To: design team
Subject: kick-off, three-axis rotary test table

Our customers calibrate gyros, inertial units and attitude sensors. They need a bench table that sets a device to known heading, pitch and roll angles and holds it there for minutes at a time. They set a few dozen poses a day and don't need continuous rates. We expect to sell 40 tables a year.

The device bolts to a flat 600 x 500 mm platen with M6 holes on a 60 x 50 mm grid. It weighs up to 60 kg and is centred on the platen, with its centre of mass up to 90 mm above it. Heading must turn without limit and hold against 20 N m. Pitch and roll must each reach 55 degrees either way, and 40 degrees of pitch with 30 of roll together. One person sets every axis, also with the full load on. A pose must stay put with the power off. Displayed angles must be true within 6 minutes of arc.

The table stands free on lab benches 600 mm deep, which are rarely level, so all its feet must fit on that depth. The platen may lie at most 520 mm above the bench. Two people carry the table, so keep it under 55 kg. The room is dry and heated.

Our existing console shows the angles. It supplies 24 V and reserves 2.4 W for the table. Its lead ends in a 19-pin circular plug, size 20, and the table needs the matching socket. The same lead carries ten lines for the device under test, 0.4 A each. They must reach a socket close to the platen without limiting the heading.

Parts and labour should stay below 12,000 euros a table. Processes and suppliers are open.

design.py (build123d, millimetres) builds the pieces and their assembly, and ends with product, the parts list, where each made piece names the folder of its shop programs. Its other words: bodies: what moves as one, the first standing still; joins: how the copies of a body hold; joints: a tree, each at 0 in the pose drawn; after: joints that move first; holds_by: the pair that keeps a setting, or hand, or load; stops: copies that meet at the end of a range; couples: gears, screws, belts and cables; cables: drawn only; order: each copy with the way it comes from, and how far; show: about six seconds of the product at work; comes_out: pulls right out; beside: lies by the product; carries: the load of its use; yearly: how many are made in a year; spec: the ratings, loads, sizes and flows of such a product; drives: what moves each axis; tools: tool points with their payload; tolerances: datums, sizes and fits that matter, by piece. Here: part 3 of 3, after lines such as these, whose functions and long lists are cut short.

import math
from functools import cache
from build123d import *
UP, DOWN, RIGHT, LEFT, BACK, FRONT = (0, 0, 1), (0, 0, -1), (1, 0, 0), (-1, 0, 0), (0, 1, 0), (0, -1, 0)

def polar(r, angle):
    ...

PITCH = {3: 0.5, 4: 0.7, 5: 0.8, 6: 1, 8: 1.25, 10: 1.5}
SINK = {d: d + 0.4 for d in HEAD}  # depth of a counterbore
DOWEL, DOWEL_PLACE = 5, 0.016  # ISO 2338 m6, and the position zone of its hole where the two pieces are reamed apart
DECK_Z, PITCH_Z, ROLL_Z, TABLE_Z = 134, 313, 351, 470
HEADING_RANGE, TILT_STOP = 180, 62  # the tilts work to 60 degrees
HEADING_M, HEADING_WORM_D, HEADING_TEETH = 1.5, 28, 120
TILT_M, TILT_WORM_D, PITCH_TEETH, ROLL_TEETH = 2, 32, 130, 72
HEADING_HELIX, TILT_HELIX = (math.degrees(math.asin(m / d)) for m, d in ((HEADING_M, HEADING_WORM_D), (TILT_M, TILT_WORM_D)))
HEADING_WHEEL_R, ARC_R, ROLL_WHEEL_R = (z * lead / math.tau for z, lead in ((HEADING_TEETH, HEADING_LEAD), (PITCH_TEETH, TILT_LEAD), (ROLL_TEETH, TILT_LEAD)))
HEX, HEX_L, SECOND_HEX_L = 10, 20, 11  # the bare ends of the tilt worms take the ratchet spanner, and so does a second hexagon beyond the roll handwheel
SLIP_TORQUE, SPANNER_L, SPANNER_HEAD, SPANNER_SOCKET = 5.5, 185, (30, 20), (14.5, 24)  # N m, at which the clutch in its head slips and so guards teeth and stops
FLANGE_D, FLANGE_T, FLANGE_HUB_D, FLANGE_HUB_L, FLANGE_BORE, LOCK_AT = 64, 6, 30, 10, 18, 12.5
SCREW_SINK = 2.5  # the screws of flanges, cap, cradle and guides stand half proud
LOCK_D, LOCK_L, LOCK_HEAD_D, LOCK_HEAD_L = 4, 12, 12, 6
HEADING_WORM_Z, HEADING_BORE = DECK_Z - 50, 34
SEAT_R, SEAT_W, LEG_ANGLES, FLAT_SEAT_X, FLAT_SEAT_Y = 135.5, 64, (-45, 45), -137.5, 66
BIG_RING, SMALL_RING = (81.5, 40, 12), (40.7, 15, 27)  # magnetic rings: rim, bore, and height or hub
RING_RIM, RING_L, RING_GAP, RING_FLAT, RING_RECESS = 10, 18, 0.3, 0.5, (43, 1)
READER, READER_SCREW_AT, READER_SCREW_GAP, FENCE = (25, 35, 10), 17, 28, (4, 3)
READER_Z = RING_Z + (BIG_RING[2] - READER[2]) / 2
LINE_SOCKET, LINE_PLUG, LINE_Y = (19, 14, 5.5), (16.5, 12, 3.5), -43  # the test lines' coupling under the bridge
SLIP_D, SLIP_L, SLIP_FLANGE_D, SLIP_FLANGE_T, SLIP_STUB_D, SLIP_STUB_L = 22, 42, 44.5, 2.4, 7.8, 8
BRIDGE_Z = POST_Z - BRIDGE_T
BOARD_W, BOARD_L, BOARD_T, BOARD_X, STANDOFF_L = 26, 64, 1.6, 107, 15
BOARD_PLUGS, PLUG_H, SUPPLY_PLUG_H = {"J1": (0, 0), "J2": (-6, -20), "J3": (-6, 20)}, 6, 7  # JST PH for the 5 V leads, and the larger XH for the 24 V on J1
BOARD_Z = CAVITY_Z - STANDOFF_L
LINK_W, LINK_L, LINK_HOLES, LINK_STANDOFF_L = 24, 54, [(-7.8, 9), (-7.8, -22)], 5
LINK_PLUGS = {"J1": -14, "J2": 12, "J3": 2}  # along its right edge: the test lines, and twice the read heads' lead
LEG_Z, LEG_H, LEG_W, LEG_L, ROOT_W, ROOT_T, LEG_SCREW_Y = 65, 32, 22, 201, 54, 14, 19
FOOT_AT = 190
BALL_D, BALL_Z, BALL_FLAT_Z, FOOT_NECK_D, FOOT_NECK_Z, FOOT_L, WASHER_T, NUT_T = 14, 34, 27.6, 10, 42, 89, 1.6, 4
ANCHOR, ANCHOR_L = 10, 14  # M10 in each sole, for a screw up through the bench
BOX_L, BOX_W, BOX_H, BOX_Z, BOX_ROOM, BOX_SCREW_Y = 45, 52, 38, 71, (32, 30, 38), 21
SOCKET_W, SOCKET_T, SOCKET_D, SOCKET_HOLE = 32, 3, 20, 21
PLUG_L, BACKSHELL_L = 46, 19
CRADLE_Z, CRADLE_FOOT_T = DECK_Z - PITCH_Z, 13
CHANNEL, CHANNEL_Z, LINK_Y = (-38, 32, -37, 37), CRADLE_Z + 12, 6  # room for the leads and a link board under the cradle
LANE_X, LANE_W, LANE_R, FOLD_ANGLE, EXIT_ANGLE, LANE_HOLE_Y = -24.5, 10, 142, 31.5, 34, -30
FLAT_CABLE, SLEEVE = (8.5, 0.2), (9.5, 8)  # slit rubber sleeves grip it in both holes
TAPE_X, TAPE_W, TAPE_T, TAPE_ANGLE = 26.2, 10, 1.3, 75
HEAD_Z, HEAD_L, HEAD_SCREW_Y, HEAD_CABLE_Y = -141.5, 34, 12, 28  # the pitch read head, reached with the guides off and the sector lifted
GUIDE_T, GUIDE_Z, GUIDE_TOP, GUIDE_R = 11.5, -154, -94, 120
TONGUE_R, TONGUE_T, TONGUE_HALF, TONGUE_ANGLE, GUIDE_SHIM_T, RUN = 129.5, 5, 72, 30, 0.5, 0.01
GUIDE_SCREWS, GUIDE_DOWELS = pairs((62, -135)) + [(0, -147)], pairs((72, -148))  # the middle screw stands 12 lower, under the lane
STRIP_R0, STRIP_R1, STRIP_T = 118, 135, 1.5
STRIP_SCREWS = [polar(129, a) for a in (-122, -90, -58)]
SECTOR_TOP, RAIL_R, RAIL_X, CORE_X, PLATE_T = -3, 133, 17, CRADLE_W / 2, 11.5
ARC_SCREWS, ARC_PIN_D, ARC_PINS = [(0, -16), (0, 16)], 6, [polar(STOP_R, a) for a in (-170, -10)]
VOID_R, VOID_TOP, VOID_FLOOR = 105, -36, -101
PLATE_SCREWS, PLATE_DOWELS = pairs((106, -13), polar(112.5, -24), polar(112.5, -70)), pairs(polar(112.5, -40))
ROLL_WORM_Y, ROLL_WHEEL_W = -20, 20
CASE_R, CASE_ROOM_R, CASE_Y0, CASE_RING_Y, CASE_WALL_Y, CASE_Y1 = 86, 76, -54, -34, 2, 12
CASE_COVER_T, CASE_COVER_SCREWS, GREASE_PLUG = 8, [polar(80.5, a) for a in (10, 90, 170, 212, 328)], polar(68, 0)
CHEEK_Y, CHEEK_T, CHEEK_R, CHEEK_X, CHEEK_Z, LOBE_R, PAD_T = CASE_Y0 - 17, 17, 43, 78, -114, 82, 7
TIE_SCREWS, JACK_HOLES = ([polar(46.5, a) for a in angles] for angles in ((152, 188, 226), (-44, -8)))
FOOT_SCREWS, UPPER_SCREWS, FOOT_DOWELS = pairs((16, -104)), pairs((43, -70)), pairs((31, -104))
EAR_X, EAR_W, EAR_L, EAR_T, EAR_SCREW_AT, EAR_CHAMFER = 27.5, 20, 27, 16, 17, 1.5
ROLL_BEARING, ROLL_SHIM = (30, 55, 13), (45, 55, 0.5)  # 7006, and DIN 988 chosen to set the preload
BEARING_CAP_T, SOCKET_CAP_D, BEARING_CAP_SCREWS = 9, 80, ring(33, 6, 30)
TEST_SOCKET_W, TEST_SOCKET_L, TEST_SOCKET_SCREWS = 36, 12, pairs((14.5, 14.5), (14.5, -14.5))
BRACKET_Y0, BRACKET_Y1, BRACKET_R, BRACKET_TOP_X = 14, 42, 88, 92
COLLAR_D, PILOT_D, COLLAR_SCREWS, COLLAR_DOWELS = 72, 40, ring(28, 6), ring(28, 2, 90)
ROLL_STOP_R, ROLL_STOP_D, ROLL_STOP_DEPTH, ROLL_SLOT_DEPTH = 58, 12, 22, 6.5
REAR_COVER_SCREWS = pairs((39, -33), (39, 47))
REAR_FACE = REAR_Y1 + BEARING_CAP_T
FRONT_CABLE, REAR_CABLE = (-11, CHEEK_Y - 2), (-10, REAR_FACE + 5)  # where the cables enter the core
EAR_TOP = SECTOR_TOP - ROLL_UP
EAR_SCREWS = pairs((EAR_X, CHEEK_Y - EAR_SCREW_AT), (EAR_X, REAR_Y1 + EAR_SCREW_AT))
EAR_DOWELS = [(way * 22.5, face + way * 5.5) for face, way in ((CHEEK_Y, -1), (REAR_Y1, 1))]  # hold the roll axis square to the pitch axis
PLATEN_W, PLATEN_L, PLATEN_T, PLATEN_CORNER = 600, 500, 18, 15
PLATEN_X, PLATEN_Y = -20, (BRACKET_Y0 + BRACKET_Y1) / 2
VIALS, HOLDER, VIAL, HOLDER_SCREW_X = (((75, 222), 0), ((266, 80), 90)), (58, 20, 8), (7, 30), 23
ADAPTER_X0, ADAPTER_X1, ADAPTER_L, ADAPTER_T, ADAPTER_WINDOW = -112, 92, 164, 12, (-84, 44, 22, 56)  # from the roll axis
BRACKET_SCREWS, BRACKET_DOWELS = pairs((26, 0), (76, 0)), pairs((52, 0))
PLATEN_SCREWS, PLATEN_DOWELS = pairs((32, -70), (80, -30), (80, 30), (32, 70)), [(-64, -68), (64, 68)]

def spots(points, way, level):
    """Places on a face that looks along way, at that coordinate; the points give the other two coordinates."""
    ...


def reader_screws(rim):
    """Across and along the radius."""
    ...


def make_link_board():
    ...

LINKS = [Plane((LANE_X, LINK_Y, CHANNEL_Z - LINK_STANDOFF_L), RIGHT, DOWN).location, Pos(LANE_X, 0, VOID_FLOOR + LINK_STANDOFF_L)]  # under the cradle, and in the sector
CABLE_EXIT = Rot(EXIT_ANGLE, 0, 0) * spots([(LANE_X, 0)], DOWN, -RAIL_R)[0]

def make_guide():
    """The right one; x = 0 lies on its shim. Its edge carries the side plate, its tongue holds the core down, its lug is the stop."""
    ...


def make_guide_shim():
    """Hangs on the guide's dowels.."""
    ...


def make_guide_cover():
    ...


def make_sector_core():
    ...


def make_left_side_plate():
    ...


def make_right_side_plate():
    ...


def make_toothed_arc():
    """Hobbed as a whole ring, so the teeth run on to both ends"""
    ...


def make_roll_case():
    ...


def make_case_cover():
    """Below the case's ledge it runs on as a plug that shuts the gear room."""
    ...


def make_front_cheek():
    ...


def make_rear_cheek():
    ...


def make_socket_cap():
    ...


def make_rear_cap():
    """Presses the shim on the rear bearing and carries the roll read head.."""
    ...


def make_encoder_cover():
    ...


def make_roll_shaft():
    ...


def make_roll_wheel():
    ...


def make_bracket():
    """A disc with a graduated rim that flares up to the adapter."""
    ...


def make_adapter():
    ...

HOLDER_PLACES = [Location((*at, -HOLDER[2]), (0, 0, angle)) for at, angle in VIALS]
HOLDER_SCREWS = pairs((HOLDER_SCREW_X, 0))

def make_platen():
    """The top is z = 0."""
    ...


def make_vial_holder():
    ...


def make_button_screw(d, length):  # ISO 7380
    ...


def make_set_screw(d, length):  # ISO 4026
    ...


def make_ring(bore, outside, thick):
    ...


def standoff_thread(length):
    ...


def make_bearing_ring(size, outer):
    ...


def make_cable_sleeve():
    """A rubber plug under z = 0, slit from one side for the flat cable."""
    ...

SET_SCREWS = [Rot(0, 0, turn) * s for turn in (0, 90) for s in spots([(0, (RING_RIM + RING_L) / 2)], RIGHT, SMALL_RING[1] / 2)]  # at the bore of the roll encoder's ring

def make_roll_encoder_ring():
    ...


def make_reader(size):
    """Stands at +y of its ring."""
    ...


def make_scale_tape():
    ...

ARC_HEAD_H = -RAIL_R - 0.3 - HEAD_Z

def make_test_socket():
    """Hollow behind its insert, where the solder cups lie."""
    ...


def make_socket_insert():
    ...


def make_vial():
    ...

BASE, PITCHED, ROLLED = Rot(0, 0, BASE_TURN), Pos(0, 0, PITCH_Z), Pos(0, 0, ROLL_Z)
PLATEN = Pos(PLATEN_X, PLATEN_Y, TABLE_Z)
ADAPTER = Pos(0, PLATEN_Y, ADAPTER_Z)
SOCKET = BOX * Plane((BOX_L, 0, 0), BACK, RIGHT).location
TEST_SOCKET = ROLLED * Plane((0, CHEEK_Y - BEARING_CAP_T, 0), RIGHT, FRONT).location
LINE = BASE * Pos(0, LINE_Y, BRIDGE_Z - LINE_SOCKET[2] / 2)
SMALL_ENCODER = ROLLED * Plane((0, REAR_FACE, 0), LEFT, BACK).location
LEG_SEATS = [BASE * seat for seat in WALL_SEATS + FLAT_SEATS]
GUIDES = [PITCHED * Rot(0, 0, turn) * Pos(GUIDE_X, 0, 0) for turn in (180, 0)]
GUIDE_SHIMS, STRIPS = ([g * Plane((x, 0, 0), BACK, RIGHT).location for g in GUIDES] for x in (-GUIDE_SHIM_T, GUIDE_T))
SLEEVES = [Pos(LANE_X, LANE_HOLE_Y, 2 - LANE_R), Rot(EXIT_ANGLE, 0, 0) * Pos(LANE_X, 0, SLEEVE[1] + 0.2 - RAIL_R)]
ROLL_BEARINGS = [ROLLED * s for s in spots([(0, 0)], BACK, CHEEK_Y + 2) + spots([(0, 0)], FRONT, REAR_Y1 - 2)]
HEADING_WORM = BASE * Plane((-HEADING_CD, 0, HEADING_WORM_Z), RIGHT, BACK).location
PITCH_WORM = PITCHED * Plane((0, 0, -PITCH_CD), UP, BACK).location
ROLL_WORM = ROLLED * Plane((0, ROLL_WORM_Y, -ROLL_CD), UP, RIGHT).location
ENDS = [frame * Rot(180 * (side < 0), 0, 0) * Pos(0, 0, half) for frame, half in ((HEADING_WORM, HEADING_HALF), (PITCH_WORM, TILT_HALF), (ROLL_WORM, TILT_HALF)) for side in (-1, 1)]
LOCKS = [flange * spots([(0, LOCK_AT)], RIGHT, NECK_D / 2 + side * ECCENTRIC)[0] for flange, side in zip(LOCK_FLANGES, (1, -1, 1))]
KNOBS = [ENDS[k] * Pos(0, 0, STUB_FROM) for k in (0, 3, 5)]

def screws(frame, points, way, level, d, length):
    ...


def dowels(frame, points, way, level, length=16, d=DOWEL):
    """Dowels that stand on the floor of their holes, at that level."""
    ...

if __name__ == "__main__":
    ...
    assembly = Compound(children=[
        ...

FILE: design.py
        *[PITCHED * link * make_link_board() for link in LINKS],  # Link board
        *[screw for link in LINKS for screw in screws(PITCHED * link, LINK_HOLES, UP, BOARD_T, 3, 5)],  # Link board screw
        *[PITCHED * place * make_cable_sleeve() for place in SLEEVES],  # Cable sleeve
        *[place * make_guide_shim() for place in GUIDE_SHIMS],  # Guide shim
        *[place * make_guide() for place in GUIDES],  # Guide
        *[screw for place in GUIDES for screw in screws(place, GUIDE_SCREWS, RIGHT, GUIDE_T - SCREW_SINK, 6, 20)],  # Guide screw
        *[pin for place in GUIDES for pin in dowels(place, GUIDE_DOWELS, RIGHT, -8 - GUIDE_SHIM_T)],  # Guide dowel
        *[place * make_guide_cover() for place in STRIPS],  # Guide cover
        *[place * s * make_button_screw(3, 6) for place in STRIPS for s in spots(STRIP_SCREWS, UP, STRIP_T)],  # Guide cover screw

        PITCHED * make_sector_core(),  # Sector core-1
        PITCHED * make_toothed_arc(),  # Toothed arc-1
        *screws(PITCHED, ARC_SCREWS, UP, VOID_FLOOR, 5, 20),  # Arc screw
        *dowels(PITCHED, ARC_PINS, RIGHT, -30, 60, ARC_PIN_D),  # Arc pin
        PITCHED * make_scale_tape(),  # Scale tape-1
        PITCHED * Pos(-CORE_X, 0, 0) * make_left_side_plate(),  # Left side plate-1
        PITCHED * Pos(CORE_X, 0, 0) * make_right_side_plate(),  # Right side plate-1
        *[screw for way in (LEFT, RIGHT) for screw in screws(PITCHED, PLATE_SCREWS, way, way[0] * (CORE_X + PLATE_T - SINK[5]), 5, 16)],  # Side plate screw
        *[pin for way in (LEFT, RIGHT) for pin in dowels(PITCHED, PLATE_DOWELS, way, way[0] * (CORE_X - 8))],  # Side plate dowel
        ROLLED * make_roll_case(),  # Roll case-1
        ROLLED * make_case_cover(),  # Case cover-1
        *screws(ROLLED, CASE_COVER_SCREWS, FRONT, CASE_RING_Y - CASE_COVER_T + SINK[4], 4, 10),  # Case cover screw
        ROLLED * spots([GREASE_PLUG], FRONT, CASE_RING_Y - CASE_COVER_T - 1)[0] * make_set_screw(8, 8),  # Grease plug-1
        ROLLED * make_front_cheek(),  # Front cheek-1
        *screws(ROLLED, FOOT_SCREWS + UPPER_SCREWS, FRONT, CHEEK_Y + SINK[6], 6, 20),  # Front cheek screw
        *screws(ROLLED, TIE_SCREWS, FRONT, CHEEK_Y + SINK[4], 4, 20),  # Tie screw
        ROLLED * make_rear_cheek(),  # Rear cheek-1
        *screws(ROLLED, FOOT_SCREWS, BACK, CASE_Y1 + 41, 6, 50),  # Rear cheek screw
        *dowels(ROLLED, FOOT_DOWELS, FRONT, CASE_Y0 + 8) + dowels(ROLLED, FOOT_DOWELS, BACK, CASE_Y1 - 8),  # Cheek dowel
        *screws(ROLLED, EAR_SCREWS, UP, EAR_TOP - SINK[8], 8, 20),  # Ear screw
        *dowels(PITCHED, EAR_DOWELS, UP, SECTOR_TOP - EAR_T - 8),  # Ear dowel
        *[place * make_bearing_ring(ROLL_BEARING, True) for place in ROLL_BEARINGS],  # Roll bearing outer
        *[place * make_bearing_ring(ROLL_BEARING, False) for place in ROLL_BEARINGS],  # Roll bearing inner
        ROLL_BEARINGS[1] * Pos(0, 0, -ROLL_SHIM[2]) * make_ring(*ROLL_SHIM),  # Roll shim-1
        ROLLED * make_socket_cap(),  # Socket cap-1
        ROLLED * make_rear_cap(),  # Rear cap-1
        *screws(ROLLED, BEARING_CAP_SCREWS, FRONT, CHEEK_Y - BEARING_CAP_T + SINK[5], 5, 12) + screws(ROLLED, BEARING_CAP_SCREWS, BACK, REAR_FACE - SINK[5], 5, 12),  # Bearing cap screw
        TEST_SOCKET * make_test_socket(),  # Test socket-1
        TEST_SOCKET * make_socket_insert(),  # Test socket insert-1
        *[TEST_SOCKET * s * make_button_screw(3, 8) for s in spots(TEST_SOCKET_SCREWS, UP, SOCKET_T)],  # Test socket screw
        SMALL_ENCODER * make_reader(SMALL_RING),  # Roll read head-1

        *screws(SMALL_ENCODER, reader_screws(SMALL_RING), UP, READER[2] - SINK[3], 3, 12),  # Roll head screw
        ROLLED * make_encoder_cover(),  # Encoder cover-1
        *screws(ROLLED, REAR_COVER_SCREWS, BACK, REAR_FACE + 18, 3, 25),  # Encoder cover screw

        ROLLED * make_roll_shaft(),  # Roll shaft-1
        ROLLED * Pos(0, ROLL_WORM_Y, 0) * make_roll_wheel(),  # Roll wheel-1
        *screws(ROLLED, COLLAR_SCREWS, FRONT, ROLL_WORM_Y, 6, 20),  # Roll wheel screw
        *dowels(ROLLED, COLLAR_DOWELS, BACK, ROLL_WORM_Y + 2) + dowels(ROLLED, COLLAR_DOWELS, FRONT, BRACKET_Y0 + 8),  # Collar dowel
        SMALL_ENCODER * make_roll_encoder_ring(),  # Roll encoder ring-1
        *[SMALL_ENCODER * s * Pos(0, 0, 6 - RING_FLAT) * make_set_screw(4, 6) for s in SET_SCREWS],  # Roll ring screw
        ROLLED * make_bracket(),  # Bracket-1
        *screws(ROLLED, COLLAR_SCREWS, BACK, BRACKET_Y0 + 20, 6, 30),  # Bracket screw
        *dowels(ROLLED, [(0, ROLL_STOP_R)], FRONT, BRACKET_Y0 + ROLL_STOP_DEPTH, 30, ROLL_STOP_D),  # Roll stop pin-1
        ADAPTER * make_adapter(),  # Adapter-1
        *screws(ADAPTER, BRACKET_SCREWS, UP, ADAPTER_T - SINK[8], 8, 20),  # Adapter screw
        *dowels(ADAPTER, BRACKET_DOWELS, UP, -8),  # Adapter dowel
        PLATEN * make_platen(),  # Platen-1
        *screws(PLATEN, PLATEN_SCREWS, UP, -SINK[6], 6, 20),  # Platen screw
        *dowels(PLATEN, PLATEN_DOWELS, DOWN, 8 - PLATEN_T),  # Platen dowel
        *[PLATEN * place * make_vial_holder() for place in HOLDER_PLACES],  # Vial holder
        *[PLATEN * place * Pos(0, 0, HOLDER[2] - VIAL[0] / 2 + 0.03) * make_vial() for place in HOLDER_PLACES],  # Vial
        *[screw for place in HOLDER_PLACES for screw in screws(PLATEN * place, HOLDER_SCREWS, UP, HOLDER[2] - SINK[3], 3, 10)],  # Vial holder screw
    ])


# ---------------------------------------------------------------- product
def of(name, *numbers):
    """Copies by their numbers."""
    return [f"{name}-{k}" for k in numbers or (1,)]


def all_of(name, count, first=1):
    return of(name, *range(first, first + count))


def point(frame, *p):
    return [round(v, 3) for v in (frame * Pos(*p)).position]


def toward(frame, *way):
    return [round(v, 5) for v in ((frame * Pos(*way)).position - frame.position).normalized()]


def made(name, material, finish, **more):
    return {name: {"folder": name.lower().replace(" ", "_"), "material": material, "finish": finish, **more}}


def bought(what, *names, **more):
    return {name: {"bought": what, **more} for name in names}


def thread(male, d, start, end):
    return {"male": male, "d": d, "pitch": PITCH[d], "from": list(start), "to": list(end)}


def standoff(name, length, grams):
    return bought(f"brass board pillar M3 x {length}, stud and tapped hole", name, material="brass", finish="brass", grams=grams,
                  threads=[thread(True, 3, (0, 0, 0), (0, 0, -6)), thread(False, 3, (0, 0, length), (0, 0, length - standoff_thread(length)))])


def put(copies, way=UP, travel=40, **more):
    return {"put": copies, "from": list(way), "travel": travel, **more}


def meshed(copy, at, way, travel, r, helix):
    """A wheel slides along its teeth into the worm, which cannot be screwed in through it."""
    return put([copy], way, travel, lead=round(math.tau * r / math.tan(math.radians(helix))), at=list(at))


def worm_ends(end, flange, fasteners):
    """Bearing, shim, sleeve and flange at one end of a worm."""
    out = toward(ENDS[end - 1], *UP)
    return [put(of("Worm bearing outer", end) + of("Worm bearing inner", end), out, 70), put(of("Shim", end), out, 60), put(of("Eccentric sleeve", end), out, 70), put([flange], out, 60), put(fasteners, out, 30)]


def controls(number, knob):
    """A worm's lock screw, and its knob with the set screw."""
    return [put(of("Lock screw", number), toward(LOCKS[number - 1], *UP), 25), put([knob], toward(KNOBS[number - 1], *UP)), put(of("Knob screw", number), toward(KNOBS[number - 1], *RIGHT), 25)]


def link_board(number, way, travel):
    return [put(of("Link standoff", 2 * number - 1, 2 * number), way, travel), put(of("Link board", number), way, travel), put(of("Link board screw", 2 * number - 1, 2 * number), way, travel)]


def cable(*stretches, d=2.5, finish="black rubber"):
    """Each stretch is a body, a frame, and points with the cable's direction there."""
    return {"d": d, "finish": finish, "through": [[body, point(frame, *p), toward(frame, *way)] for body, frame, points in stretches for p, way in points]}


def link_plug(number, name, way):
    """Where a lead leaves a plug on a link board, from the pitch axis."""
    return tuple(point(LINKS[number - 1], LINK_W / 2 + 2, LINK_PLUGS[name], BOARD_T + 2.2)), way


def rotor_lead(name):
    """From the slip ring up the spindle to the link board under the cradle."""
    (x, y, z), way = link_plug(1, name, LEFT)
    return cable(("turret", WORLD, [((0, math.copysign(1.5, y), ROTOR_Z), UP), ((x + 8, 0.85 * y, DECK_Z - 6), (0, y, 40))]), ("turret", PITCHED, [((x, y, z), way)]))


def flat_cable():
    """From the lower link board up to the lane, back along its floor to the fold, round the rolling bend, and along the rail into the sector."""
    at = lambda r, angle, along, out=0: ((LANE_X, *polar(r, angle - 90)), (0, *(along * t + out * n for t, n in zip(polar(1, angle), polar(1, angle - 90)))))
    mouth = lambda link: (tuple(point(link, 0, LINK_L / 2, BOARD_T + 1)), FRONT)
    floor, rail, thick = LANE_R - FLAT_CABLE[1], RAIL_R + FLAT_CABLE[1], FLAT_CABLE[1]
    return cable(("turret", PITCHED, [mouth(LINKS[0]), ((LANE_X, LANE_HOLE_Y, CHANNEL_Z), UP), ((LANE_X, LANE_HOLE_Y, 2 - LANE_R), UP), *[at(floor, angle, 1) for angle in (-11, 10, FOLD_ANGLE)],
                                      at(floor - 3 * thick, FOLD_ANGLE + 0.25, 0, -1), at(floor - 6 * thick, FOLD_ANGLE, -1), *[at(floor - thick, angle, -1) for angle in (20, 0)], at((floor + rail) / 2, -1.75, 0, -1)]),
                 ("sector", PITCHED, [*[at(rail, angle, 1) for angle in (0, EXIT_ANGLE / 2, EXIT_ANGLE - 0.5)], at(RAIL_R - 1, EXIT_ANGLE, 0, -1), at(VOID_R, EXIT_ANGLE, 0, -1),
                                      ((LANE_X, 50, -83), FRONT), ((LANE_X, 38, -89), (0, -1, -0.8)), mouth(LINKS[1])]), d=thick, finish="white plastic")


WORLD = Location()
OUT = toward(BASE, *RIGHT)
ROTOR_Z, TAIL_Z, HEADER_Z = BRIDGE_Z + SLIP_L + SLIP_STUB_L, BRIDGE_Z - SLIP_FLANGE_T - 1.3, BOARD_Z - BOARD_T - PLUG_H
PINS_X = SEAT_R + BOX_L - 10
J1, J2, J3 = ((BOARD_X + x, -y, BOARD_Z - BOARD_T - height) for (x, y), height in zip(BOARD_PLUGS.values(), (SUPPLY_PLUG_H, PLUG_H, PLUG_H)))
ALU, BRONZE, STAINLESS = "aluminium 6061-T6", "phosphor bronze", "stainless steel 303"
SILVER, STEEL, BLACK = "anodised aluminium", "stainless steel", "blackened steel"
RELEASE = 360  # one turn frees a worm
AXES = (("heading", "base", "turret", HEADING_WORM, HEADING_RANGE, HEADING_TEETH, "Heading wheel-1", "Heading worm-1"),
        ("pitch", "turret", "sector", PITCH_WORM, TILT_STOP, -PITCH_TEETH, "Toothed arc-1", "Tilt worm-1"),
        ("roll", "sector", "platen", ROLL_WORM, TILT_STOP, ROLL_TEETH, "Roll wheel-1", "Roll worm-1"))

product = {
    "name": "Three-axis rotary test table",
    "yearly": 40,
    "pieces": {
        **{k: v for name in ("Drum", "Connector box", "Clamp ring", "Sensor bridge", "Worm flange", "Worm cap", "Knob", "Handwheel", "Heading disc", "Cradle", "Sector core", "Left side plate", "Right side plate",
                             "Roll case", "Case cover", "Front cheek", "Rear cheek", "Socket cap", "Rear cap", "Encoder cover", "Bracket", "Adapter") for k, v in made(name, ALU, SILVER).items()},
        **{k: v for name in ("Leg", "Rear leg") for k, v in made(name, ALU, SILVER, threads=[thread(False, 8, (FOOT_AT, 0, LEG_H / 2), (FOOT_AT, 0, -LEG_H / 2))]).items()},
        **made("Lock flange", ALU, SILVER, threads=[thread(False, LOCK_D, (FLANGE_HUB_D / 2, 0, LOCK_AT), (FLANGE_BORE / 2, 0, LOCK_AT))]),
        **made("Platen", "aluminium 7075-T6", SILVER),
        **made("Top cover", "aluminium 5052-H32", SILVER),
        **made("Bottom cover", "aluminium 5052-H32", SILVER),
        **made("Vial holder", ALU, "black anodised aluminium"),
        **made("Foot", STAINLESS, STEEL, threads=[thread(False, ANCHOR, (0, 0, 0), (0, 0, ANCHOR_L))]),
        **made("Foot stud", STAINLESS, STEEL, threads=[thread(True, 8, (0, 0, FOOT_L), (0, 0, FOOT_NECK_Z + 3))]),
        **made("Handle", STAINLESS, STEEL),
        **made("Guide cover", "stainless steel 304", STEEL),
        **made("Lock screw", "brass C360", "brass", threads=[thread(True, LOCK_D, (0, 0, 0), (0, 0, LOCK_L - 2))]),
        **made("Heading worm", "alloy steel 42CrMo4", BLACK),
        **made("Tilt worm", "alloy steel 42CrMo4", BLACK),
        **made("Roll worm", "alloy steel 42CrMo4", BLACK),
        **made("Roll shaft", "alloy steel 42CrMo4", "steel"),
        **made("Spindle", "steel C45", "steel"),
        **made("Eccentric sleeve", "steel C45", "steel"),
        **made("Guide shim", "stainless steel 430", STEEL),
        **made("Heading wheel", BRONZE, "bronze"),
        **made("Roll wheel", BRONZE, "bronze"),
        **made("Toothed arc", BRONZE, "bronze"),
        **made("Guide", "brass C360", "brass"),
        **made("Slip ring driver", "rubber NBR", "black rubber"),
        **made("Junction board", "FR4", "green plastic"),
        **made("Link board", "FR4", "green plastic"),
        **bought("ISO10642 M3x8", "Top cover screw", finish=STEEL),
        **bought("ISO7380 M3x6", "Guide cover screw", finish=STEEL),
        **bought("ISO7380 M3x8", "Base socket screw", "Test socket screw"),
        **bought("ISO7380 M4x8", "Slip ring screw", "Bottom cover screw"),
        **bought("ISO4762 M3x5", "Link board screw"),
        **bought("ISO4762 M3x6", "Board screw"),
        **bought("ISO4762 M3x10", "Vial holder screw", "Pitch head screw", finish=BLACK),
        **bought("ISO4762 M3x12", "Heading head screw", "Roll head screw"),
        **bought("ISO4762 M3x16", "Heading ring screw"),
        **bought("ISO4762 M3x25", "Encoder cover screw"),
        **bought("ISO4762 M4x10", "Clamp ring screw", "Case cover screw"),
        **bought("ISO4762 M4x12", "Bridge screw"),
        **bought("ISO4762 M4x16", "Foot screw", finish=STEEL),
        **bought("ISO4762 M4x20", "Tie screw"),
        **bought("ISO4762 M4x50", "Box screw"),
        **bought("ISO4762 M5x12", "Heading wheel screw", "Bearing cap screw"),
        **bought("ISO4762 M5x12", "Flange screw", finish=STEEL),
        **bought("ISO4762 M5x14", "Worm cap screw", finish=STEEL),
        **bought("ISO4762 M5x16", "Side plate screw"),
        **bought("ISO4762 M5x20", "Arc screw"),
        **bought("ISO4762 M6x12", "Disc screw"),
        **bought("ISO4762 M6x20", "Cradle screw", "Platen screw", finish=STEEL),
        **bought("ISO4762 M6x20", "Guide screw", "Front cheek screw", "Roll wheel screw"),
        **bought("ISO4762 M6x30", "Bracket screw"),
        **bought("ISO4762 M6x50", "Rear cheek screw"),
        **bought("ISO4762 M8x20", "Ear screw", "Adapter screw"),
        **bought("ISO4762 M8x30", "Leg screw", finish=STEEL),
        **bought("ISO4026 M4x6", "Roll ring screw"),
        **bought("ISO4026 M5x6", "Knob screw"),
        **bought("ISO4026 M8x8", "Grease plug"),
        **bought("ISO2338 6x60", "Arc pin"),
        **bought("ISO2338 5x16", "Heading wheel dowel", "Disc dowel", "Cradle dowel", "Guide dowel", "Side plate dowel", "Cheek dowel", "Ear dowel", "Collar dowel", "Adapter dowel", "Platen dowel"),
        **bought("ISO2338 5x20", "Bridge dowel"),
        **bought("ISO2338 12x30", "Roll stop pin"),
        **bought("ISO7089 M8", "Foot washer"),
        **bought("ISO4035 M8", "Foot nut", finish=STEEL),
        **bought("shim ring DIN 988 25 x 35 x 0.5", "Shim", material="spring steel", finish="steel", grams=1.9),
        **bought("shim ring DIN 988 45 x 55 x 0.5", "Roll shim", material="spring steel", finish="steel", grams=3.1),
        **bought("slit rubber sleeve 9.5 x 8 for flat cable", "Cable sleeve", material="rubber CR", finish="black rubber", grams=0.8),
        **bought("keyed wire-to-wire socket, 12 ways, 1.25 pitch, 1 A, with adhesive pad", "Line socket", material="PA6", finish="white plastic", grams=1.2),
        **bought("keyed wire-to-wire plug, 12 ways, 1.25 pitch, 1 A", "Line plug", material="PA6", finish="white plastic", grams=0.7),
        **bought(f"slipping torque wrench, preset and sealed at {SLIP_TORQUE} N m both ways, {SPANNER_L} long, with {HEX} mm socket", "Ratchet spanner", material="alloy steel 42CrMo4", finish="chrome", grams=220),
        **standoff("Standoff", STANDOFF_L, 3.3),
        **standoff("Link standoff", LINK_STANDOFF_L, 1.2),
        **bought("crossed roller bearing 100 x 150 x 20, split outer ring, 50.9 kN", "Heading bearing outer", material="bearing steel", finish="ground steel", grams=832),
        **bought("crossed roller bearing 100 x 150 x 20, split outer ring, 50.9 kN", "Heading bearing inner", material="bearing steel", finish="ground steel", grams=618),
        **bought("angular contact ball bearing 7003, sealed, 17 x 35 x 10", "Worm bearing outer", material="bearing steel", finish="ground steel", grams=23),
        **bought("angular contact ball bearing 7003, sealed, 17 x 35 x 10", "Worm bearing inner", material="bearing steel", finish="ground steel", grams=17),
        **bought("angular contact ball bearing 7006, 30 x 55 x 13", "Roll bearing outer", material="bearing steel", finish="ground steel", grams=65),
        **bought("angular contact ball bearing 7006, 30 x 55 x 13", "Roll bearing inner", material="bearing steel", finish="ground steel", grams=50),
        **bought("V-ring seal VA-16", "V-ring", material="rubber NBR", finish="black rubber", grams=1),
        **bought("magnetic encoder ring 81, bore 40, absolute 18 bit", "Heading encoder ring", material="mild steel S235", finish="steel", grams=366),
        **bought("magnetic encoder ring 41, bore 15, absolute 18 bit", "Roll encoder ring", material="mild steel S235", finish="steel", grams=112,
                 threads=[thread(False, 4, point(s, 0, 0, (SMALL_RING[2] - SMALL_RING[1]) / 2), point(s, 0, 0, 0)) for s in SET_SCREWS]),
        **bought("encoder read head, absolute, RS-485, 5 V 0.1 A", "Heading read head", "Roll read head", material="zinc", finish="zinc", grams=32),
        **bought("magnetic scale tape 10 x 1.3, absolute, self-adhesive, with cover strip", "Scale tape", material="stainless steel 430", finish=STEEL, grams=22),
        **bought("miniature tape read head, absolute, RS-485, 5 V 0.1 A", "Pitch read head", material="zinc", finish="zinc", grams=9),
        **bought("capsule slip ring 22 mm, 18 ways, 2 A", "Slip ring stator", material="ABS", finish="black plastic", grams=35),
        **bought("capsule slip ring 22 mm, 18 ways, 2 A", "Slip ring rotor", material="ABS", finish="black plastic", grams=10),
        **bought("circular flange socket size 20, 19 pins, 5 A", "Base socket", material="zinc", finish="black paint", grams=35),
        **bought("circular cable plug size 20, 19 pins, 5 A", "Plug", material="aluminium 6061-T6", finish="#0b6b35 paint", grams=45),
        **bought("cable gland backshell size 20", "Plug backshell", material="zinc", finish="dark grey paint", grams=20),
        **bought("circular flange socket size 24, 12 pins, 5 A", "Test socket", material="aluminium 6061-T6", finish="black paint", grams=25),
        **bought("contact insert size 24, 12 pins", "Test socket insert", material="PA6-GF30", finish="#17408f plastic", grams=5),
        **bought("level vial 7 x 30, 2 minutes a division", "Vial", material="acrylic", finish="#c8d22a plastic", grams=1.5),
        **bought("self-adhesive aluminium plate 80 x 40 x 0.5, printed: crushed-hand sign, hands off the legs, wrench on the rising side", "Warning plate", material="aluminium 5052-H32", finish="#f2c200 paint", grams=4),
    },
    "bodies": {
        "base": of("Drum"),
        "turret": [*of("Heading bearing inner"), *of("Slip ring rotor"), *of("Spindle"), *of("Slip ring driver"), *of("Heading wheel"), *all_of("Heading wheel screw", 6), *of("Heading wheel dowel"), *of("Heading encoder ring"),
                   *all_of("Heading ring screw", 3), *of("Heading disc"), *all_of("Disc screw", 6), *of("Disc dowel"), *of("Cradle"), *all_of("Cradle screw", 6), *all_of("Cradle dowel", 2), *of("Pitch read head"),
                   *all_of("Pitch head screw", 2), *all_of("Guide", 2), *all_of("Guide shim", 2), *all_of("Guide screw", 6), *all_of("Guide dowel", 4), *all_of("Guide cover", 2),
                   *all_of("Guide cover screw", 6), *of("Worm bearing outer", 3, 4), *of("Shim", 3, 4), *of("Eccentric sleeve", 3, 4), *of("Worm cap"), *all_of("Worm cap screw", 4), *of("Lock flange", 2), *all_of("Flange screw", 4, 9),
                   *of("Link board", 1), *of("Link standoff", 1, 2), *of("Link board screw", 1, 2), *of("Cable sleeve", 1)],
        "sector": [*of("Sector core"), *of("Toothed arc"), *all_of("Arc screw", 2), *all_of("Arc pin", 2), *of("Scale tape"), *of("Left side plate"), *of("Right side plate"), *all_of("Side plate screw", 12),
                   *all_of("Side plate dowel", 4), *of("Roll case"), *of("Case cover"), *all_of("Case cover screw", 5), *of("Grease plug"), *of("Front cheek"), *all_of("Front cheek screw", 4), *all_of("Tie screw", 3),
                   *of("Rear cheek"), *all_of("Rear cheek screw", 2), *all_of("Cheek dowel", 4), *all_of("Ear screw", 4), *all_of("Roll bearing outer", 2), *of("Roll shim"), *of("Socket cap"), *of("Rear cap"), *all_of("Bearing cap screw", 12),
                   *of("Test socket"), *of("Test socket insert"), *all_of("Test socket screw", 4), *of("Roll read head"), *all_of("Roll head screw", 2), *of("Encoder cover"), *all_of("Encoder cover screw", 4),
                   *of("Worm bearing outer", 5, 6), *of("Shim", 5, 6), *of("Eccentric sleeve", 5, 6), *of("Worm flange", 2), *of("Lock flange", 3), *all_of("Flange screw", 8, 13),
                   *all_of("Ear dowel", 2), *of("Link board", 2), *of("Link standoff", 3, 4), *of("Link board screw", 3, 4), *of("Cable sleeve", 2)],
        "platen": [*of("Roll shaft"), *all_of("Roll bearing inner", 2), *of("Roll wheel"), *all_of("Roll wheel screw", 6), *all_of("Collar dowel", 4), *of("Roll encoder ring"), *all_of("Roll ring screw", 2), *of("Bracket"),
                   *all_of("Bracket screw", 6), *of("Roll stop pin"), *of("Adapter"), *all_of("Adapter screw", 4), *all_of("Adapter dowel", 2), *of("Platen"), *all_of("Platen screw", 8), *all_of("Platen dowel", 2),
                   *all_of("Vial holder", 2), *all_of("Vial", 2), *all_of("Vial holder screw", 4)],
        "heading worm": [*of("Heading worm"), *of("Worm bearing inner", 1, 2), *of("Knob"), *of("Knob screw", 1)],
        "pitch worm": [*of("Tilt worm", 1), *of("Worm bearing inner", 3, 4), *of("V-ring"), *of("Handwheel", 1), *of("Handle", 1), *of("Knob screw", 2)],
        "roll worm": [*of("Roll worm"), *of("Worm bearing inner", 5, 6), *of("Handwheel", 2), *of("Handle", 2), *of("Knob screw", 3)],
        **{f"{axis[0]} lock": of("Lock screw", k) for k, axis in enumerate(AXES, 1)},
    },
    "beside": of("Ratchet spanner"),
    # Set screws, the grease plug and the screws of feet, wheels, arc and bracket are locked with medium threadlocker
    "joins": [
        *[[f"Worm bearing inner-{k}", AXES[(k - 1) // 2][7], "press"] for k in range(1, 7)],
        *[[ring_, "Roll shaft-1", "press"] for ring_ in all_of("Roll bearing inner", 2)],
        *[[f"Handle-{k}", f"Handwheel-{k}", "press"] for k in (1, 2)],
        # dowels are m6 in H7 holes, with retaining compound; they are drawn size for size
        *[[pin, host, "press"] for pins, host in ((of("Heading wheel dowel") + of("Disc dowel"), "Spindle-1"), (all_of("Cradle dowel", 2) + all_of("Guide dowel", 4), "Cradle-1"), (all_of("Side plate dowel", 4) + all_of("Ear dowel", 2), "Sector core-1"),
                                                  (all_of("Arc pin", 2), "Toothed arc-1"), (all_of("Cheek dowel", 4), "Roll case-1"), (all_of("Collar dowel", 4), "Roll shaft-1"), (all_of("Bridge dowel", 2), "Drum-1"),
                                                  (of("Roll stop pin") + all_of("Adapter dowel", 2), "Bracket-1"), (all_of("Platen dowel", 2), "Platen-1")) for pin in pins],
        ["Slip ring driver-1", "Spindle-1", "press"], ["Slip ring driver-1", "Slip ring rotor-1", "press"], ["V-ring-1", "Tilt worm-1", "press"], ["Cable sleeve-1", "Cradle-1", "press"],
        ["Cable sleeve-2", "Sector core-1", "press"], ["Scale tape-1", "Sector core-1", "glue"], ["Line socket-1", "Sensor bridge-1", "glue"], ["Warning plate-1", "Drum-1", "glue"], ["Line plug-1", "Line socket-1", "press"],
        *[[f"Vial-{k}", f"Vial holder-{k}", "glue"] for k in (1, 2)],  # set true while the platen stands level
        # the insert comes in its socket, the plug locks by its bayonet ring and the backshell is screwed on
        ["Test socket insert-1", "Test socket-1", "press"], ["Plug-1", "Base socket-1", "press"], ["Plug backshell-1", "Plug-1", "glue"],
    ],
    "tolerances": {
        # Each pair is screwed together, aligned and reamed through for its dowels, and stays a marked pair
        "together": [["Drum", "Sensor bridge"], ["Spindle", "Heading wheel"], ["Spindle", "Heading disc"], ["Heading disc", "Cradle"], ["Cradle", "Guide"],
                     *[["Sector core", name] for name in ("Toothed arc", "Left side plate", "Right side plate", "Front cheek", "Rear cheek")],
                     ["Roll shaft", "Roll wheel"], ["Roll shaft", "Bracket"], ["Bracket", "Adapter"], ["Adapter", "Platen"]],
        # The dowels between case and cheeks are blind on both sides, so their holes are reamed apart, to a close position
        **{name: {"general": "ISO 2768-mK", "features": [{"at": [x, y, z], "size": "H7", "position": DOWEL_PLACE} for y in depths for x, z in FOOT_DOWELS]}
           for name, depths in (("Roll case", (CASE_Y0 + 4, CASE_Y1 - 4)), ("Front cheek", (CASE_Y0 - 4,)), ("Rear cheek", (CASE_Y1 + 4,)))},
    },
    # Either tilt alone runs to its stops at every heading. Together they reach 45 of pitch with 35 of roll, or 60 with 20; beyond that a corner of the platen meets the legs.
    "joints": [
        # the heading has no stop, as the slip ring lets it turn on: its range is the readout's
        {"name": "heading", "type": "hinge", "on": "base", "moves": "turret", "at": [0, 0, DECK_Z], "axis": list(UP), "range": [-HEADING_RANGE, HEADING_RANGE]},
        {"name": "pitch", "type": "hinge", "on": "turret", "moves": "sector", "at": [0, 0, PITCH_Z], "axis": list(RIGHT), "range": [-TILT_STOP, TILT_STOP]},
        {"name": "roll", "type": "hinge", "on": "sector", "moves": "platen", "at": [0, 0, ROLL_Z], "axis": list(BACK), "range": [-TILT_STOP, TILT_STOP]},
        *[{"name": f"{name} worm", "type": "hinge", "on": on, "moves": f"{name} worm", "at": point(frame, 0, 0, 0), "axis": toward(frame, *UP), "range": [-end * abs(teeth), end * abs(teeth)],
           "after": {f"{name} lock": RELEASE}, "holds_by": [f"Lock screw-{k}", worm_]} for k, (name, on, _, frame, end, teeth, _, worm_) in enumerate(AXES, 1)],
        *[{"name": f"{name} lock", "type": "screw", "on": on, "moves": f"{name} lock", "at": point(lock, 0, 0, 0), "axis": toward(lock, *UP), "pitch": PITCH[LOCK_D], "range": [0, 10 * RELEASE], "comes_out": True}
          for (name, on, *_), lock in zip(AXES, LOCKS)],
    ],
    "couples": [{"follows": name, "drive": f"{name} worm", "ratio": 1 / teeth, "between": [wheel, worm_]} for name, *_, teeth, wheel, worm_ in AXES],
    "stops": [{"joint": joint, "at": side * TILT_STOP, "between": pair} for joint, pair in (("pitch", ["Sector core-1", "Guide-1"]), ("roll", ["Roll stop pin-1", "Roll case-1"])) for side in (-1, 1)],
    # Rails. 24 V 0.1 A comes from the console through the plug and the base socket to J1 of the junction board, behind a 0.5 A fuse.
    # 5 V 0.3 A comes from the board's 0.5 A converter and shares a four-core lead with the RS-485 pair of the console:
    #   heading read head, 0.1 A: J2. Pitch and roll read heads, 0.1 A each: J3, then four ways of the slip ring to J2 of the lower link board.
    #   The pitch head plugs into J3 there, the roll head into J2 of the upper link board. A 16-way flat cable, 0.5 pitch, 0.5 A a way, joins the two boards.
    # Twelve more ways serve the unit under test, 30 AWG cores, 0.5 A each, fused in the console:
    #   base socket, line plug, slip ring, J1 of the lower link board, flat cable, J1 of the upper one, test socket.
    "cables": [
        cable(("base", SOCKET, [((0, 0, SOCKET_T + PLUG_L + BACKSHELL_L), UP), ((0, -9, SOCKET_T + PLUG_L + BACKSHELL_L + 38), (0, -0.6, 1))]), d=8),
        cable(("base", BASE, [((PINS_X, 0, BOX_Z - 3), LEFT), ((SEAT_R, 0, BOX_Z - 6), (-1, 0, -0.2)), ((J1[0] + 9, 0, HEADER_Z - 9), LEFT), (J1, UP)])),
        cable(("base", BASE, [((PINS_X, -4, BOX_Z), LEFT), ((SEAT_R, -4, BOX_Z - 4), (-1, 0, -0.2)), ((J1[0] - 10, -8, TAIL_Z - 2), (-1, -0.6, 0)), ((20, LINE_Y - 28, TAIL_Z), LEFT)]), ("base", LINE, [((0, -LINE_PLUG[1], 0), BACK)])),
        cable(("base", LINE, [((0, LINE_SOCKET[1] / 2, 0), BACK)]), ("base", BASE, [((0, -8, TAIL_Z), BACK)])),
        cable(("base", BASE, [(J2, DOWN), ((J2[0] - 9, J2[1] + 4, HEADER_Z - 10), (-1, 0.5, 0)), ((55, 50, HEADER_Z - 2), (-1, 0.3, 0.5)), ((READER[1] / 2, 53, READER_Z + READER[2] / 2), LEFT)])),
        cable(("base", BASE, [(J3, DOWN), ((J3[0] - 10, J3[1] + 2, HEADER_Z - 11), (-1, 0.3, 0)), ((8, 0, TAIL_Z), LEFT)])),
        rotor_lead("J1"), rotor_lead("J2"),
        cable(("turret", PITCHED, [link_plug(1, "J3", RIGHT), ((TAPE_X - 10, HEAD_CABLE_Y - 10, CRADLE_Z + 4), (1, 1, 0.2)), ((TAPE_X, HEAD_CABLE_Y, CRADLE_Z + 16), UP),
                                   ((TAPE_X, HEAD_CABLE_Y, HEAD_Z - 5), UP), ((TAPE_X, HEAD_L / 2, HEAD_Z + ARC_HEAD_H / 2), FRONT)])),
        flat_cable(),
        cable(("sector", PITCHED, [link_plug(2, "J1", RIGHT), ((-1, -24, -91), FRONT), ((-1, -54, -86.5), (0, -1, 0.6)), ((0, FRONT_CABLE[1] - 1, -60), UP), ((*FRONT_CABLE, VOID_TOP), UP), ((*FRONT_CABLE, SECTOR_TOP), UP)]),
              ("sector", ROLLED, [((*FRONT_CABLE, -24), UP), ((-3, FRONT_CABLE[1], -7), (0.3, 0, 1)), ((-2, CHEEK_Y - BEARING_CAP_T - SOCKET_T, 1), FRONT)])),
        cable(("sector", PITCHED, [link_plug(2, "J2", RIGHT), ((-1, 22, -91), BACK), ((-6, 58, -82), (-0.2, 1, 0.7)), ((*REAR_CABLE, VOID_TOP - 16), UP), ((*REAR_CABLE, SECTOR_TOP + 5), UP)]),
              ("sector", ROLLED, [((-30, REAR_CABLE[1], -5), UP), ((-30, REAR_CABLE[1], 22), UP), ((-READER[1] / 2, REAR_CABLE[1], 33), RIGHT)])),
    ],
    "order": [
        {"put": of("Drum")},
        put(of("Connector box"), OUT), put(all_of("Box screw", 2), OUT, 60), put(all_of("Bridge dowel", 2), DOWN),
        {"group": "spindle", "steps": [{"put": of("Spindle")}, put(of("Disc dowel")), put(of("Heading bearing outer") + of("Heading bearing inner"), DOWN, 70)]},
        put(["@spindle"], UP, 90), put(of("Clamp ring")), put(all_of("Clamp ring screw", 8)),
        put(of("Heading worm"), toward(HEADING_WORM, *DOWN), 280),
        *worm_ends(1, "Worm flange-1", all_of("Flange screw", 4)), *worm_ends(2, "Lock flange-1", all_of("Flange screw", 4, 5)), *controls(1, "Knob-1"),
        meshed("Heading wheel-1", (0, 0, HEADING_WORM_Z), DOWN, 60, HEADING_WHEEL_R, HEADING_HELIX), put(of("Heading wheel dowel"), DOWN, 60), put(all_of("Heading wheel screw", 6), DOWN, 60),
        put(of("Heading encoder ring"), DOWN, 50), put(all_of("Heading ring screw", 3), DOWN, 50),
        {"group": "bridge", "steps": [{"put": of("Sensor bridge")}, put(of("Heading read head")), put(all_of("Heading head screw", 2)), put(of("Slip ring stator") + of("Slip ring rotor"), DOWN, 60), put(all_of("Slip ring screw", 3), DOWN),
                                      put(of("Line socket"), DOWN), put(of("Line plug"), toward(BASE, *FRONT), 15)]},
        put(["@bridge"], DOWN, 70), put(all_of("Bridge screw", 4), DOWN), put(of("Slip ring driver")),
        put(all_of("Standoff", 2), DOWN, 50), put(of("Junction board"), DOWN), put(all_of("Board screw", 2), DOWN),
        put(of("Base socket"), OUT), put(all_of("Base socket screw", 4), OUT), put(of("Bottom cover"), DOWN), put(all_of("Bottom cover screw", 6), DOWN), put(of("Warning plate"), toward(BASE, *FRONT)),
        *[step for k, (copy, seat) in enumerate(zip(all_of("Leg", 2) + all_of("Rear leg", 2), LEG_SEATS), 1) for step in (put([copy], toward(seat, *RIGHT)), put(all_of("Leg screw", 2, 2 * k - 1), toward(seat, *RIGHT)))],
        put(all_of("Foot stud", 4), DOWN, 50), put(all_of("Foot", 4), DOWN), put(all_of("Foot screw", 4), DOWN, 45), put(all_of("Foot washer", 4)), put(all_of("Foot nut", 4)),
        put(of("Heading disc")), put(all_of("Disc screw", 6)), put(of("Top cover")), put(all_of("Top cover screw", 6)),
        {"group": "pitch handwheel", "steps": [{"put": of("Handwheel", 1)}, put(of("Handle", 1), BACK)]},

        {"group": "cradle", "steps": [
            {"put": of("Cradle")}, put(all_of("Cradle dowel", 2), DOWN), put(of("Guide dowel", 1, 2), LEFT), put(of("Guide dowel", 3, 4), RIGHT), put(of("Pitch read head")), put(all_of("Pitch head screw", 2)),
            *link_board(1, DOWN, 30), put(of("Cable sleeve", 1)),
            put(of("Tilt worm", 1), FRONT, 210), *worm_ends(3, "Worm cap-1", all_of("Worm cap screw", 4)), put(of("V-ring"), FRONT, 50),
            *worm_ends(4, "Lock flange-2", all_of("Flange screw", 4, 9)), *controls(2, "@pitch handwheel")]},
        put(["@cradle"]), put(all_of("Cradle screw", 6), UP, 70),
        {"group": "sector", "steps": [
            {"put": of("Sector core")}, put(of("Toothed arc"), DOWN, 140), put(all_of("Arc screw", 2), UP, 130), put(all_of("Arc pin", 2), RIGHT, 80), put(of("Scale tape"), DOWN, 110),
            *link_board(2, UP, 120), put(of("Cable sleeve", 2), toward(CABLE_EXIT, *UP)), put(all_of("Ear dowel", 2)),
            put(of("Side plate dowel", 1, 2), LEFT), put(of("Side plate dowel", 3, 4), RIGHT), put(of("Left side plate"), LEFT), put(of("Right side plate"), RIGHT),
            put(all_of("Side plate screw", 6), LEFT), put(all_of("Side plate screw", 6, 7), RIGHT)]},
        put(["@sector"], UP, 60),
        *[step for k, way in ((1, LEFT), (2, RIGHT)) for step in (
            put(of("Guide shim", k), way), put(of("Guide", k), way), put(all_of("Guide screw", 3, 3 * k - 2), way), put(of("Guide cover", k), way), put(all_of("Guide cover screw", 3, 3 * k - 2), way))],
        {"group": "roll shaft", "steps": [{"put": of("Roll shaft")}, put(of("Collar dowel", 1, 2), FRONT, 70), put(of("Collar dowel", 3, 4), BACK, 90), put(of("Roll wheel"), FRONT, 70), put(all_of("Roll wheel screw", 6), FRONT, 80)]},
        {"group": "bracket", "steps": [{"put": of("Bracket")}, put(of("Roll stop pin"), FRONT), put(all_of("Adapter dowel", 2))]},
        {"group": "roll handwheel", "steps": [{"put": of("Handwheel", 2)}, put(of("Handle", 2), RIGHT)]},
        {"group": "roll stage", "steps": [
            {"put": of("Roll case")}, put(of("Cheek dowel", 1, 2), FRONT), put(of("Cheek dowel", 3, 4), BACK), put(of("Roll worm"), LEFT, 225),
            *worm_ends(5, "Worm flange-2", all_of("Flange screw", 4, 13)), *worm_ends(6, "Lock flange-3", all_of("Flange screw", 4, 17)), *controls(3, "@roll handwheel"),
            meshed("@roll shaft", (0, 0, ROLL_Z), FRONT, 150, ROLL_WHEEL_R, TILT_HELIX), put(["@bracket"], BACK, 90), put(all_of("Bracket screw", 6), BACK, 90),
            put(of("Case cover"), FRONT, 50), put(all_of("Case cover screw", 5) + of("Grease plug"), FRONT, 50),
            put(of("Front cheek"), FRONT), put(all_of("Front cheek screw", 4) + all_of("Tie screw", 3), FRONT), put(of("Rear cheek"), BACK, 90), put(all_of("Rear cheek screw", 2), BACK, 90),
            put(of("Roll bearing outer", 1) + of("Roll bearing inner", 1), FRONT, 50), put(of("Roll bearing outer", 2) + of("Roll bearing inner", 2), BACK, 50),
            put(of("Socket cap"), FRONT), put(all_of("Bearing cap screw", 6), FRONT), put(of("Roll shim"), BACK), put(of("Rear cap"), BACK), put(all_of("Bearing cap screw", 6, 7), BACK),
            put(of("Test socket"), FRONT), put(all_of("Test socket screw", 4) + of("Test socket insert"), FRONT),
            put(of("Roll encoder ring"), BACK), *[put(of("Roll ring screw", k), toward(SMALL_ENCODER * s, *UP)) for k, s in enumerate(SET_SCREWS, 1)],
            put(of("Roll read head"), BACK), put(all_of("Roll head screw", 2), BACK)]},
        put(["@roll stage"], UP, 100), put(all_of("Ear screw", 4), UP, 160), put(of("Encoder cover"), BACK), put(all_of("Encoder cover screw", 4), BACK),
        put(of("Adapter")), put(all_of("Adapter screw", 4)),
        {"group": "platen", "steps": [{"put": of("Platen")}, put(all_of("Platen dowel", 2), DOWN), put(all_of("Vial holder", 2)), put(all_of("Vial holder screw", 4) + all_of("Vial", 2))]},
        put(["@platen"]), put(all_of("Platen screw", 8)),
        put(of("Plug"), OUT), put(of("Plug backshell"), OUT), put(of("Ratchet spanner"), BACK, 200),
    ],
    "show": [
        {"move": {f"{axis[0]} lock": RELEASE for axis in AXES}, "seconds": 0.4},
        {"move": {"heading worm": 90 * HEADING_TEETH}, "seconds": 1.2},
        {"move": {"pitch worm": 35 * PITCH_TEETH}, "seconds": 1},
        {"move": {"pitch worm": -35 * PITCH_TEETH}, "seconds": 1.2},
        {"move": {"pitch worm": 0, "roll worm": 35 * ROLL_TEETH}, "seconds": 1},
        {"move": {"roll worm": -35 * ROLL_TEETH}, "seconds": 1.2},
        {"move": {"heading worm": 0, "roll worm": 0}, "seconds": 1.2},
    ],
    # It has no motors. The handwheels tilt the empty platen and the ratchet spanner the loaded one; against a stop the spanner slips.
    # It stands free in every pose with the rated load centred up to 100 above the platen; for taller loads its feet are screwed to the bench by their M10 holes.
    "drives": [],
    "tools": [{"on": "Platen-1", "at": [PLATEN_X, PLATEN_Y, TABLE_Z], "payload_kg": 60}],
    "carries": [{"on": of("Platen"), "newtons": 590}],
    "spec": {"grams": 41600, "volts": 24, "watts": 2.4, "loads": [{"joint": joint, "newton_metres": torque} for joint, torque in (("heading", 20), ("pitch", 160), ("roll", 130))]},
}
